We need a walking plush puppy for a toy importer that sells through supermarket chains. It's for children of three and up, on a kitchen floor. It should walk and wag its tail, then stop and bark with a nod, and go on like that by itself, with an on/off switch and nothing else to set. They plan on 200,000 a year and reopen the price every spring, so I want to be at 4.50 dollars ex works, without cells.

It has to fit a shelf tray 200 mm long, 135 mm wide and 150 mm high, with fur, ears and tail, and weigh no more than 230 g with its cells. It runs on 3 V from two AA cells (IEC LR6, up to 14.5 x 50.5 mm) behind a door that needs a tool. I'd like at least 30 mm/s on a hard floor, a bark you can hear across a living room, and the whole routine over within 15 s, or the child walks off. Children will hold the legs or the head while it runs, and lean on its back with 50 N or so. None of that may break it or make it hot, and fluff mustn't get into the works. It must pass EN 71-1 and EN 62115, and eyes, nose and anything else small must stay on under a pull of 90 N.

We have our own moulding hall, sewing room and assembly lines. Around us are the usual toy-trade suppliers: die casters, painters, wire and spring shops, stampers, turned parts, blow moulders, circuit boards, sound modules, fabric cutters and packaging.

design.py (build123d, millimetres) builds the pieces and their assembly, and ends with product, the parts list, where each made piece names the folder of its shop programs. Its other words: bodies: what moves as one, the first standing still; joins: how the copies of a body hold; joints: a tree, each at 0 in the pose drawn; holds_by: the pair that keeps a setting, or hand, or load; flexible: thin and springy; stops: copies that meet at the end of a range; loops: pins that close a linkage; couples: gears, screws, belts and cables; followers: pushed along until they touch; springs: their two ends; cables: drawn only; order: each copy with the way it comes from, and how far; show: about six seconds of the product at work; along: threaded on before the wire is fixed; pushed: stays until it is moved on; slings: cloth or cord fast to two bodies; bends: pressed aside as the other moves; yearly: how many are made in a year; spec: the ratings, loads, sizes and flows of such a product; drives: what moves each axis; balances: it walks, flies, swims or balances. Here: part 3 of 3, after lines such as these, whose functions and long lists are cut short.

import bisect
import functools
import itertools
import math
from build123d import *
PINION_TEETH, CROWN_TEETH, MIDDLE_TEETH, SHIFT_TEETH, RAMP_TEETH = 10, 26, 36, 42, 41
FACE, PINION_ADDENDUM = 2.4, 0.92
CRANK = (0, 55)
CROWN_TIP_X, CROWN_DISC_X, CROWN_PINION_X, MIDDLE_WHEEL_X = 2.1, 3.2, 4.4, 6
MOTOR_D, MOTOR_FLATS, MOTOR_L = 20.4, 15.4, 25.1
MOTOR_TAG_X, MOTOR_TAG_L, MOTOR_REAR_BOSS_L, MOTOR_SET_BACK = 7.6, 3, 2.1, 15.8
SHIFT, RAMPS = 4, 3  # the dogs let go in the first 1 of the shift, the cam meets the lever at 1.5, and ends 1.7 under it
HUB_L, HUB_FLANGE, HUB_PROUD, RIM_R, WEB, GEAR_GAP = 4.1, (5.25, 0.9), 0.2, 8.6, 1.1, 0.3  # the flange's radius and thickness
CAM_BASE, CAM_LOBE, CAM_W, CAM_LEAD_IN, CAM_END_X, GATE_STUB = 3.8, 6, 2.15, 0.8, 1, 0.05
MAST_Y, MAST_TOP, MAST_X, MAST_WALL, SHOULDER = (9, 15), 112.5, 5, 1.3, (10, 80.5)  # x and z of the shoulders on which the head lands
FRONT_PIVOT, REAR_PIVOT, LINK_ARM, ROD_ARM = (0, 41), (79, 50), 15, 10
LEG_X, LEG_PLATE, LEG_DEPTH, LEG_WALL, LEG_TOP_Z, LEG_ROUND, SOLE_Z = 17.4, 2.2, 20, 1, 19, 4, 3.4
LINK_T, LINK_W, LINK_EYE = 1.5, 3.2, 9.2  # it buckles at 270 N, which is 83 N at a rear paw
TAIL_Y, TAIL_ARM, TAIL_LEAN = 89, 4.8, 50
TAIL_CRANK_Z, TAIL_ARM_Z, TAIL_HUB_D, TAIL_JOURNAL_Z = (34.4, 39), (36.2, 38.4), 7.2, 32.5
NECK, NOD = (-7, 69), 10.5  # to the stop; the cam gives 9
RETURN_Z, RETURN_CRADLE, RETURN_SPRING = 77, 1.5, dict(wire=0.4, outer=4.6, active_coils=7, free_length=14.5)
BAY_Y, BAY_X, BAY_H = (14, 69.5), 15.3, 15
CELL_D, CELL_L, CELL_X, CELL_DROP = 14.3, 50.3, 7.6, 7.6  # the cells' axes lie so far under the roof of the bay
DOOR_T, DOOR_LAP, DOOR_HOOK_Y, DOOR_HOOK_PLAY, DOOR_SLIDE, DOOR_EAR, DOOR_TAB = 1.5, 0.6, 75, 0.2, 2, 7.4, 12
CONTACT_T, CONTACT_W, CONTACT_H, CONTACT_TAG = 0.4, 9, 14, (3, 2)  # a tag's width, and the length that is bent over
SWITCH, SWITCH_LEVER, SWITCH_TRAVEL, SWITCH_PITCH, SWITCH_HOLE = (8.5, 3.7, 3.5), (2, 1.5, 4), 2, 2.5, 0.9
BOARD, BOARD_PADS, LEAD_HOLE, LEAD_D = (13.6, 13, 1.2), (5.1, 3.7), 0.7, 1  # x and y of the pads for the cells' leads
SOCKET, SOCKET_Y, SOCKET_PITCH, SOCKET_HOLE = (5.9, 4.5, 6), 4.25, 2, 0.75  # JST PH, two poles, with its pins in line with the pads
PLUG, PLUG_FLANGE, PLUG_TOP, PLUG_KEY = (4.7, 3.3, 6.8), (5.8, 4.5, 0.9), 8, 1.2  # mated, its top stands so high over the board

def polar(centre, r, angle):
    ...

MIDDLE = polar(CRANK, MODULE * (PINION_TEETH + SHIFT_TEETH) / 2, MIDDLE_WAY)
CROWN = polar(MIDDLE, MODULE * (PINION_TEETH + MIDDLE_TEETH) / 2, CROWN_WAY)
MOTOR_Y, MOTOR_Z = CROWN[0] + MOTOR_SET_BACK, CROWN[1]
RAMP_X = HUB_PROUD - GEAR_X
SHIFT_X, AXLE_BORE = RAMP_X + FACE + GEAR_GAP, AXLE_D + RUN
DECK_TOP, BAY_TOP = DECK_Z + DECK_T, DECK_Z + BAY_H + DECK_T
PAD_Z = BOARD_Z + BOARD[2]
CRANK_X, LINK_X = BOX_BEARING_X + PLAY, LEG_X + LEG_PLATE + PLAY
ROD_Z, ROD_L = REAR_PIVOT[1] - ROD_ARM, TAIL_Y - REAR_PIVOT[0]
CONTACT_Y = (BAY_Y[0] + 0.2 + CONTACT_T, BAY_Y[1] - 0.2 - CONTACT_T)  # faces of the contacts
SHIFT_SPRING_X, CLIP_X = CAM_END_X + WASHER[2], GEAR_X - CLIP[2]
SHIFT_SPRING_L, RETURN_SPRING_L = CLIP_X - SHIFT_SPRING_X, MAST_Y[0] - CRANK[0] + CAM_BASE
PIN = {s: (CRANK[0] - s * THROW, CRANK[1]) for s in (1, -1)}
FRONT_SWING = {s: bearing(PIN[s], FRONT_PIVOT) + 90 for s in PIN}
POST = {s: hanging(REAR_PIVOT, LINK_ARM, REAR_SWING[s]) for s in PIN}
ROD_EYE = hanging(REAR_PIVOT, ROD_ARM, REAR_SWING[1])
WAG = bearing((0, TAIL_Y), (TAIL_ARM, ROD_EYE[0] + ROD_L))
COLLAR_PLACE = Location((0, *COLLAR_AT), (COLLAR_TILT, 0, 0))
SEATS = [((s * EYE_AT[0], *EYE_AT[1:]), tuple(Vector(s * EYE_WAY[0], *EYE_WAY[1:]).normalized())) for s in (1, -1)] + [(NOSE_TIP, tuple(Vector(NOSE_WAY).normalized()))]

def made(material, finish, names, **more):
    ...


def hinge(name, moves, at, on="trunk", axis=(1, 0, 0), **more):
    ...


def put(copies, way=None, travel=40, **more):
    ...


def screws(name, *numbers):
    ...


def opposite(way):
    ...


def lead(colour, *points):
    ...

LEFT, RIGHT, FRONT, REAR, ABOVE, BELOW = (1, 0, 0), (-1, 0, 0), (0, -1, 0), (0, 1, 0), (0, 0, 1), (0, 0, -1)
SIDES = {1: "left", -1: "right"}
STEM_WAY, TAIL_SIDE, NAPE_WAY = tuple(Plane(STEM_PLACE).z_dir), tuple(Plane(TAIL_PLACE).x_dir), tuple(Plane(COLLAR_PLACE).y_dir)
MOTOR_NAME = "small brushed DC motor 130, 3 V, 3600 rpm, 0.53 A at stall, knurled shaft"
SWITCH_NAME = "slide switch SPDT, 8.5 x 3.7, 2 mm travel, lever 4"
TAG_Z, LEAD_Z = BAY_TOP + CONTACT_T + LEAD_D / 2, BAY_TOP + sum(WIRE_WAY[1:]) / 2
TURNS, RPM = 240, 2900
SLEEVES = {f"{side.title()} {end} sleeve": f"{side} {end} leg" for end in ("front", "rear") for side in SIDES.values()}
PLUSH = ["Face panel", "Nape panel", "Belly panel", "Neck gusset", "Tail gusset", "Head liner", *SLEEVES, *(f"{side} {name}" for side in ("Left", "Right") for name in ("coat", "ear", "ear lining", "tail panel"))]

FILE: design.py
POSTS = ["Eye-1", "Eye-2", "Nose-1"]

product = {
    "name": "Walking plush puppy",
    "yearly": 200000,
    "pieces": {
        **made("ABS", "#d9d4c7 plastic", ["Left gearbox half", "Right gearbox half", "Left front leg", "Right front leg", "Left rear leg", "Right rear leg", "Tail cap"]),
        **made("ABS", "#e3c58f plastic", ["Left head shell", "Right head shell", "Battery box", "Battery door"]),
        **made("PP", "#e3c58f plastic", ["Left body shell", "Right body shell"]),
        **made("ABS", "#0c0c0c plastic", ["Eye", "Nose"]),
        **made("acetal (POM)", "white plastic", ["Motor pinion", "Middle gear", "Ramp gear", "Clutch hub", "Crank", "Neck lever", "Tail crank"]),
        **made("PA6", "#f1ead2 plastic", ["Crown gear", "Shift gear", "Lock washer"]),
        **made("LDPE", "white plastic", ["Bellows"], flexible=True),
        **made("spring steel", "nickel", ["Shift spring", "Return spring", "Cell spring", "Tail spring"]),
        **made("stainless steel 304", "stainless steel", ["Axle", "Tail rod", "Tail staff"]),
        **made("steel DC01", "nickel", ["Terminal contact", "Bridge contact"], set=True),
        **made("cold-heading steel C10C", "zinc steel", ["Crankshaft"]),
        **made("galvanised steel DX51D", "zinc steel", ["Side link"]),
        **made("brass C260", "gold", ["Collar slider"]),
        **made("FR4", "green plastic", ["Switch board"]),
        **made("fabric", "#efc99b fabric", PLUSH),
        **made("fabric", "#c01c1a fabric", ["Collar"]),
        "Head fill": {"bought": "polyester fibre fill", "material": "felt", "finish": "white fabric", "grams": 4},
        "Tail fill": {"bought": "polyester wadding", "material": "felt", "finish": "white fabric", "grams": 0.5},
        "Motor": {"bought": MOTOR_NAME, "material": "steel", "finish": "zinc steel", "grams": 23.5},
        "Motor shaft": {"bought": MOTOR_NAME, "material": "steel", "finish": "steel", "grams": 0.5},
        "Switch": {"bought": SWITCH_NAME, "material": "zinc steel", "finish": "zinc steel", "grams": 0.3},
        "Switch lever": {"bought": SWITCH_NAME, "material": "pom", "finish": "black plastic", "grams": 0.03},
        "Socket": {"bought": "JST PH socket B2B-PH-K, 2 poles, 2 A", "material": "PA6", "finish": "white plastic", "grams": 0.13},
        "Motor plug": {"bought": "JST PH plug PHR-2, 2 poles, 2 A", "material": "PA6", "finish": "white plastic", "grams": 0.1},
        "Capacitor": {"bought": "ceramic disc capacitor 100 nF 50 V", "material": "ceramic", "finish": "#c9772b plastic", "grams": 0.1},
        "Reed": {"bought": "toy squeaker reed in a 12 mm plug", "material": "PS", "finish": "white plastic", "grams": 0.35},
        "Cell": {"bought": "CELL AA", "grams": 23},
        "Retaining washer": {"bought": "nylon retaining washer 1.8 x 4 x 0.5", "material": "PA6", "finish": "white plastic", "grams": 0.01},
        "Spring washer": {"bought": "ISO7089 M3"},
        "Spring clip": {"bought": "E-clip GB 896 size 2.5, for a 3 mm shaft", "material": "spring steel", "finish": "blackened steel", "grams": 0.05, "flexible": True},
        "Screw": {"bought": "TAPPING 2.2x6.5"},
        "Head screw": {"bought": "TAPPING 2.2x13"},
        "Gearbox screw": {"bought": "TAPPING 2.2x16"},
        "Leg screw": {"bought": "washer-head tapping screw 2.2 x 6.5, flange 7", "material": "steel", "finish": "zinc steel", "grams": 0.4,
                      "threads": [{"male": True, "d": 2.2, "pitch": -0.99, "from": [0, 0, 0], "to": [0, 0, -6.5]}]},
    },
    "bodies": {
        "trunk": ["Right gearbox half-1"],
        "rotor": ["Motor shaft-1", "Motor pinion-1"],
        "crown gear": ["Crown gear-1"],
        "middle gear": ["Middle gear-1"],
        "ramp gear": ["Ramp gear-1"],
        "thrust washer": ["Spring washer-1", "Shift spring-1"],
        "shift gear": ["Shift gear-1"],
        "crankshaft": ["Crankshaft-1", "Clutch hub-1", "Spring clip-1", "Crank-1", "Crank-2", "Leg screw-5", "Leg screw-7"],
        "left front leg": ["Left front leg-1"],
        "right front leg": ["Right front leg-1"],
        "left rear leg": ["Left rear leg-1", "Leg screw-6"],
        "right rear leg": ["Right rear leg-1", "Leg screw-8"],
        "left link": ["Side link-1"],
        "right link": ["Side link-2"],
        "tail rod": ["Tail rod-1"],
        "tail": ["Tail staff-1", "Tail crank-1", "Tail spring-1", "Tail cap-1", "Tail fill-1", "Left tail panel-1", "Right tail panel-1", "Tail gusset-2"],
        "head": ["Neck lever-1", "Left head shell-1", "Right head shell-1", "Head screw-1", "Head screw-2", "Head screw-3", "Bellows-1", "Reed-1", "Head fill-1", "Face panel-1", "Nape panel-1",
                 "Neck gusset-1", "Head liner-1", "Head liner-2", "Left ear-1", "Left ear lining-1", "Right ear-1", "Right ear lining-1", *POSTS, "Lock washer-1", "Lock washer-2", "Lock washer-3"],
        "switch lever": ["Switch lever-1"],
    },
    "joins": [
        ["Motor pinion-1", "Motor shaft-1", "press"], ["Capacitor-1", "Motor-1", "solder"], ["Switch-1", "Switch board-1", "solder"], ["Socket-1", "Switch board-1", "solder"],
        *[[f"Axle-{k}", "Right gearbox half-1", "press"] for k in (1, 2, 3)], ["Spring clip-1", "Crankshaft-1", "snap"],
        ["Clutch hub-1", "Crankshaft-1", "press"], ["Crank-1", "Crankshaft-1", "press"], ["Crank-2", "Crankshaft-1", "press"],
        ["Tail crank-1", "Tail staff-1", "press"], ["Tail spring-1", "Tail staff-1", "press"], ["Tail cap-1", "Tail spring-1", "press"],
        ["Reed-1", "Bellows-1", "press"],
        *[[contact, "Battery box-1", "stake"] for contact in ("Terminal contact-1", "Terminal contact-2", "Bridge contact-1")],
        ["Cell spring-1", "Bridge contact-1", "solder"], ["Cell spring-2", "Terminal contact-2", "solder"],
        ["Left coat-1", "Right coat-1", "sew"], ["Left tail panel-1", "Right tail panel-1", "sew"], ["Face panel-1", "Nape panel-1", "sew"],
        # The skin is closed all round: a pull on head or tail goes through a pleat into the coat, and on to the belly's clamped hem
        ["Tail gusset-1", "Tail gusset-2", "sew"], ["Head liner-1", "Head liner-2", "sew"],
        *[[lining, panel, "sew"] for lining in ("Neck gusset-1", "Head liner-1", "Head liner-2") for panel in ("Face panel-1", "Nape panel-1")],
        ["Head liner-1", "Left head shell-1", "glue"], ["Head liner-2", "Right head shell-1", "glue"], ["Tail fill-1", "Tail cap-1", "glue"], ["Belly panel-1", "Battery box-1", "glue"],
        *[join for side in ("Left", "Right") for join in (
            *([f"{side} coat-1", other, "sew"] for other in ("Belly panel-1", "Neck gusset-1", "Tail gusset-1", "Collar-1")), [f"{side} tail panel-1", "Tail gusset-2", "sew"],
            [f"{side} ear-1", f"{side} ear lining-1", "sew"], [f"{side} ear lining-1", "Face panel-1", "sew"],
            *([f"{side} {end} sleeve-1", other, "sew"] for end in ("front", "rear") for other in (f"{side} coat-1", "Belly panel-1")),
            *([f"{side} {end} sleeve-1", f"{side} {end} leg-1", "glue"] for end in ("front", "rear")))],
        *[[f"Lock washer-{k}", post, "snap"] for k, post in enumerate(POSTS, 1)],
    ],
    "joints": [
        hinge("ramp gear", "ramp gear", (RAMP_X + FACE / 2, *CRANK)),
        hinge("middle gear", "middle gear", (0, *MIDDLE)),
        hinge("crown gear", "crown gear", (CROWN_PINION_X, *CROWN)),
        hinge("motor", "rotor", (0, MOTOR_Y, MOTOR_Z), axis=REAR),
        {"name": "shift", "type": "slide", "on": "trunk", "moves": "thrust washer", "at": (CAM_END_X, *CRANK), "axis": LEFT, "range": [0, SHIFT]},
        hinge("shift gear", "shift gear", (SHIFT_X + FACE + WEB, *CRANK), on="thrust washer"),
        hinge("crank", "crankshaft", (0, *CRANK), axis=RIGHT),
        *[hinge(f"{side} rear leg", f"{side} rear leg", (s * (LEG_X + LEG_PLATE / 2), *REAR_PIVOT)) for s, side in SIDES.items()],
        *[hinge(f"{side} link", f"{side} link", (s * (LINK_X + LINK_T / 2), *POST[s]), on=f"{side} rear leg") for s, side in SIDES.items()],
        # Link and front leg turn side by side on the crank pin, not on each other
        *[hinge(f"{side} front leg", f"{side} front leg", (s * (LEG_X + LEG_PLATE / 2), *PIN[s]), on=f"{side} link") for s, side in SIDES.items()],
        hinge("tail rod", "tail rod", (LEG_X, *ROD_EYE), on="left rear leg"),
        hinge("tail", "tail", (0, TAIL_Y, ROD_Z), axis=ABOVE),
        hinge("neck", "head", (0, *NECK), axis=RIGHT, range=[0, NOD]),
        {"name": "switch", "type": "slide", "on": "trunk", "moves": "switch lever", "at": (0, 0, DECK_TOP), "axis": LEFT, "range": [0, SWITCH_TRAVEL], "holds_by": ["Switch lever-1", "Switch-1"]},
    ],
    "stops": [{"joint": "neck", "at": NOD, "between": ["Left head shell-1", "Left gearbox half-1"]}],
    "loops": [
        *[{"between": [f"{side} front leg", "trunk"], "type": "slot", "at": (s * (LEG_X + LEG_PLATE / 2), *FRONT_PIVOT), "axis": LEFT, "along": (0, *polar((0, 0), 1, FRONT_SWING[s] + 90))} for s, side in SIDES.items()],
        *[{"between": [f"{side} link", "crankshaft"], "at": (s * (LINK_X + LINK_T / 2), *PIN[s]), "axis": LEFT} for s, side in SIDES.items()],
        {"between": ["tail", "tail rod"], "type": "slot", "at": (TAIL_ARM, ROD_EYE[0] + ROD_L, sum(TAIL_ARM_Z) / 2), "axis": ABOVE, "along": (*polar((0, 0), 1, WAG), 0)},
    ],
    "couples": [
        {"follows": "crown gear", "drive": "motor", "ratio": -PINION_TEETH / CROWN_TEETH, "between": ["Crown gear-1", "Motor pinion-1"]},
        {"follows": "middle gear", "drive": "crown gear", "ratio": -PINION_TEETH / MIDDLE_TEETH, "between": ["Middle gear-1", "Crown gear-1"]},
        {"follows": "ramp gear", "drive": "middle gear", "ratio": -PINION_TEETH / RAMP_TEETH, "between": ["Ramp gear-1", "Middle gear-1"]},
        {"follows": "shift gear", "drive": "middle gear", "ratio": -PINION_TEETH / SHIFT_TEETH, "between": ["Shift gear-1", "Middle gear-1"]},
    ],
    "followers": [
        {"joint": "shift", "between": ["Shift gear-1", "Ramp gear-1"], "toward": -1},
        {"joint": "crank", "between": ["Clutch hub-1", "Shift gear-1"], "pushed": True},
        {"joint": "neck", "between": ["Neck lever-1", "Shift gear-1"], "toward": -1},
    ],
    "springs": [
        {"copy": "Shift spring-1", "from": ["thrust washer", (SHIFT_SPRING_X, *CRANK)], "to": ["crankshaft", (CLIP_X, *CRANK)]},
        {"copy": "Return spring-1", "from": ["trunk", (0, MAST_Y[0], RETURN_Z)], "to": ["head", (0, MAST_Y[0] - RETURN_SPRING_L, RETURN_Z)]},
    ],
    "bends": [["Bellows-1", "Left gearbox half-1"], ["Bellows-1", "Right gearbox half-1"],
              *[[cloth, other] for cloth in ("Face panel-1", "Nape panel-1") for other in ("Collar-1", "Left coat-1", "Right coat-1")]],
    "slings": [*([f"{sleeve}-1", "trunk", leg] for sleeve, leg in SLEEVES.items()),
               ["Neck gusset-1", "trunk", "head"], *([f"Tail gusset-{k}", "trunk", "tail"] for k in (1, 2))],
    # The motor gives 0.59 mN m at 2,900 rpm; 39.3:1 at 70 % makes that 16 mN m at the cranks, and 79 at stall, with fuse and cells in series.
    # Walking takes 12 (20 at the peak of a stride) and makes 40 mm/s. Barking takes 13, and 46 as the cam enters. The ramps' 45 mN m
    # only circulates through the long pinion, and the motor pays an eighth of it.
    "drives": [{"joint": "motor", "by": ["Motor-1", "Motor shaft-1"], "rated": 0.00059, "peak": 0.0035, "speed": 6 * RPM}],
    "balances": True,
    # One rail: 3 V from two AA cells in series, 0.1 A walking and 0.45 A at stall. Plus goes by a red lead to the switch board, through its
    # resettable fuse and the slide switch, which is the only stop, to the socket, and by the plug's red lead to the motor; black leads return.
    # All are AWG 26. The fuse holds 0.2 A and trips by 0.4, so a held head or a jam cuts the motor off; under 0.4 A the motor takes 0.9 W at most.
    "cables": [
        *[lead(colour, ((s * CELL_X, CONTACT_Y[0] + CONTACT_TAG[1], TAG_Z), FRONT), ((s * CELL_X, BAY_Y[0] - 0.5, TAG_Z), FRONT), ((s * BOARD_PADS[0], BAY_Y[0] - 4, TAG_Z - 4), BELOW),
               ((s * BOARD_PADS[0], BOARD_PADS[1] + 3, PAD_Z + 3.5), FRONT), ((s * BOARD_PADS[0], BOARD_PADS[1], PAD_Z), BELOW))
          for s, colour in ((1, "red"), (-1, "black"))],
        *[lead(colour, ((s * SOCKET_PITCH / 2, SOCKET_Y, PAD_Z + PLUG_TOP), ABOVE), ((s, SOCKET_Y + 4.5, LEAD_Z), REAR),
               ((s, MOTOR_Y + MOTOR_L + 2, LEAD_Z), REAR), ((s * 4, MOTOR_Y + MOTOR_L + 8, MOTOR_Z - 5), ABOVE), ((s * MOTOR_TAG_X, MOTOR_Y + MOTOR_L + MOTOR_TAG_L, MOTOR_Z), FRONT))
          for s, colour in ((1, "red"), (-1, "black"))],
    ],
    "order": [
        {"group": "motor", "steps": [put("Motor-1, Motor shaft-1"), put("Motor pinion-1", FRONT), put("Capacitor-1", REAR)]},
        {"group": "changeover", "steps": [put("Crankshaft-1"), put("Clutch hub-1", RIGHT), put("Ramp gear-1", LEFT), put("Shift gear-1", LEFT),
                                          put("Spring washer-1", LEFT), put("Shift spring-1", LEFT), put("Spring clip-1", FRONT, 10)]},
        {"group": "neck", "steps": [put("Neck lever-1"), put("Return spring-1", REAR)]},
        {"group": "tail drive", "steps": [put("Tail staff-1"), put("Tail crank-1", BELOW), put("Tail rod-1", ABOVE, 15)]},
        {"group": "switch", "steps": [put("Switch board-1"), put("Switch-1, Switch lever-1", BELOW), put("Socket-1", ABOVE)]},
        {"group": "bridge", "steps": [put("Bridge contact-1"), put("Cell spring-1", FRONT)]},
        {"group": "minus contact", "steps": [put("Terminal contact-2"), put("Cell spring-2", REAR)]},
        {"group": "battery box", "steps": [put("Battery box-1"), put("@bridge", BELOW), put("@minus contact", BELOW), put("Terminal contact-1", BELOW), put("@switch", ABOVE)]},
        {"group": "sounder", "steps": [put("Bellows-1"), put("Reed-1", FRONT)]},
        {"group": "face", "steps": [put("Face panel-1"), *(step for k, (post, (_, way)) in enumerate(zip(POSTS, SEATS), 1) for step in (put(post, way, 15), put(f"Lock washer-{k}", opposite(way), 12)))]},

        *[{"group": f"{side} ear", "steps": [put(f"{side.title()} ear lining-1"), put(f"{side.title()} ear-1", (s, 0, 0))]} for s, side in SIDES.items()],
        put("Right gearbox half-1"), put(screws("Axle", 1, 2, 3), LEFT), put("@motor", LEFT), put("Motor plug-1", LEFT), put("@changeover", LEFT), put("Crown gear-1", LEFT), put("Middle gear-1", LEFT),
        # The lever goes on rocked forward, so that its spring drops into the cradle slack; it is rocked back before its last millimetre
        put("@neck", LEFT), put("@tail drive", LEFT), put("Left gearbox half-1", LEFT), put(screws("Gearbox screw", 1, 2, 3), RIGHT),
        put("Belly panel-1", BELOW), put("@battery box", BELOW), put(screws("Screw", 5, 6, 7, 8), BELOW),
        put("Crank-1", LEFT), put("Left front leg-1, Left rear leg-1", LEFT), put("Side link-1", LEFT), put(screws("Leg screw", 1, 2, 5, 6), LEFT),
        put("Crank-2", RIGHT), put("Right front leg-1, Right rear leg-1", RIGHT), put("Side link-2", RIGHT), put(screws("Leg screw", 3, 4, 7, 8), RIGHT),
        put("Left body shell-1", LEFT), put(screws("Screw", 1, 2), LEFT), put("Right body shell-1", RIGHT), put(screws("Screw", 3, 4), RIGHT),
        put("Left coat-1", LEFT), put("Right coat-1", RIGHT), *[put(f"{sleeve}-1", BELOW) for sleeve in SLEEVES],
        put("Collar-1", in_place="wound"), put("Collar slider-1", along="Collar-1"),
        put("Neck gusset-1", path=[tuple(20 * c for c in Plane(COLLAR_PLACE).z_dir), (0, 8, 40)]), *[put(f"Tail gusset-{k}", path=[(0, 0, 3), tuple(20 * c for c in STEM_WAY)]) for k in (1, 2)],
        put("Left head shell-1", LEFT), put("@sounder", RIGHT), put("Right head shell-1", RIGHT), put(screws("Head screw", 1, 2, 3), RIGHT),
        put("Tail spring-1", STEM_WAY), put("Tail cap-1", STEM_WAY), put("Tail fill-1", STEM_WAY), put("Left tail panel-1", TAIL_SIDE), put("Right tail panel-1", opposite(TAIL_SIDE)),
        put("Head liner-1", LEFT), put("Head liner-2", RIGHT), put("Head fill-1", in_place="poured"), put("@face", opposite(NAPE_WAY), 60), put("Nape panel-1", NAPE_WAY),
        put("@left ear", LEFT), put("@right ear", RIGHT),
        # The retaining washer is pushed on the screw behind the door, and comes and goes with them
        put("Cell-1, Cell-2", BELOW), put("Retaining washer-1", BELOW), put("Battery door-1", path=[(0, -DOOR_SLIDE, 0), (0, 0, -25)]), put("Screw-9", BELOW),
    ],
    "show": [{"move": {"switch": SWITCH_TRAVEL}, "seconds": 0.8}, {"move": {"motor": 360 * TURNS}, "seconds": round(60 * TURNS / RPM, 1), "steady": True}, {"move": {"switch": 0}, "seconds": 0.8}],
    "spec": {"size": [119, 180, 135], "grams": 185, "volts": 3},
}
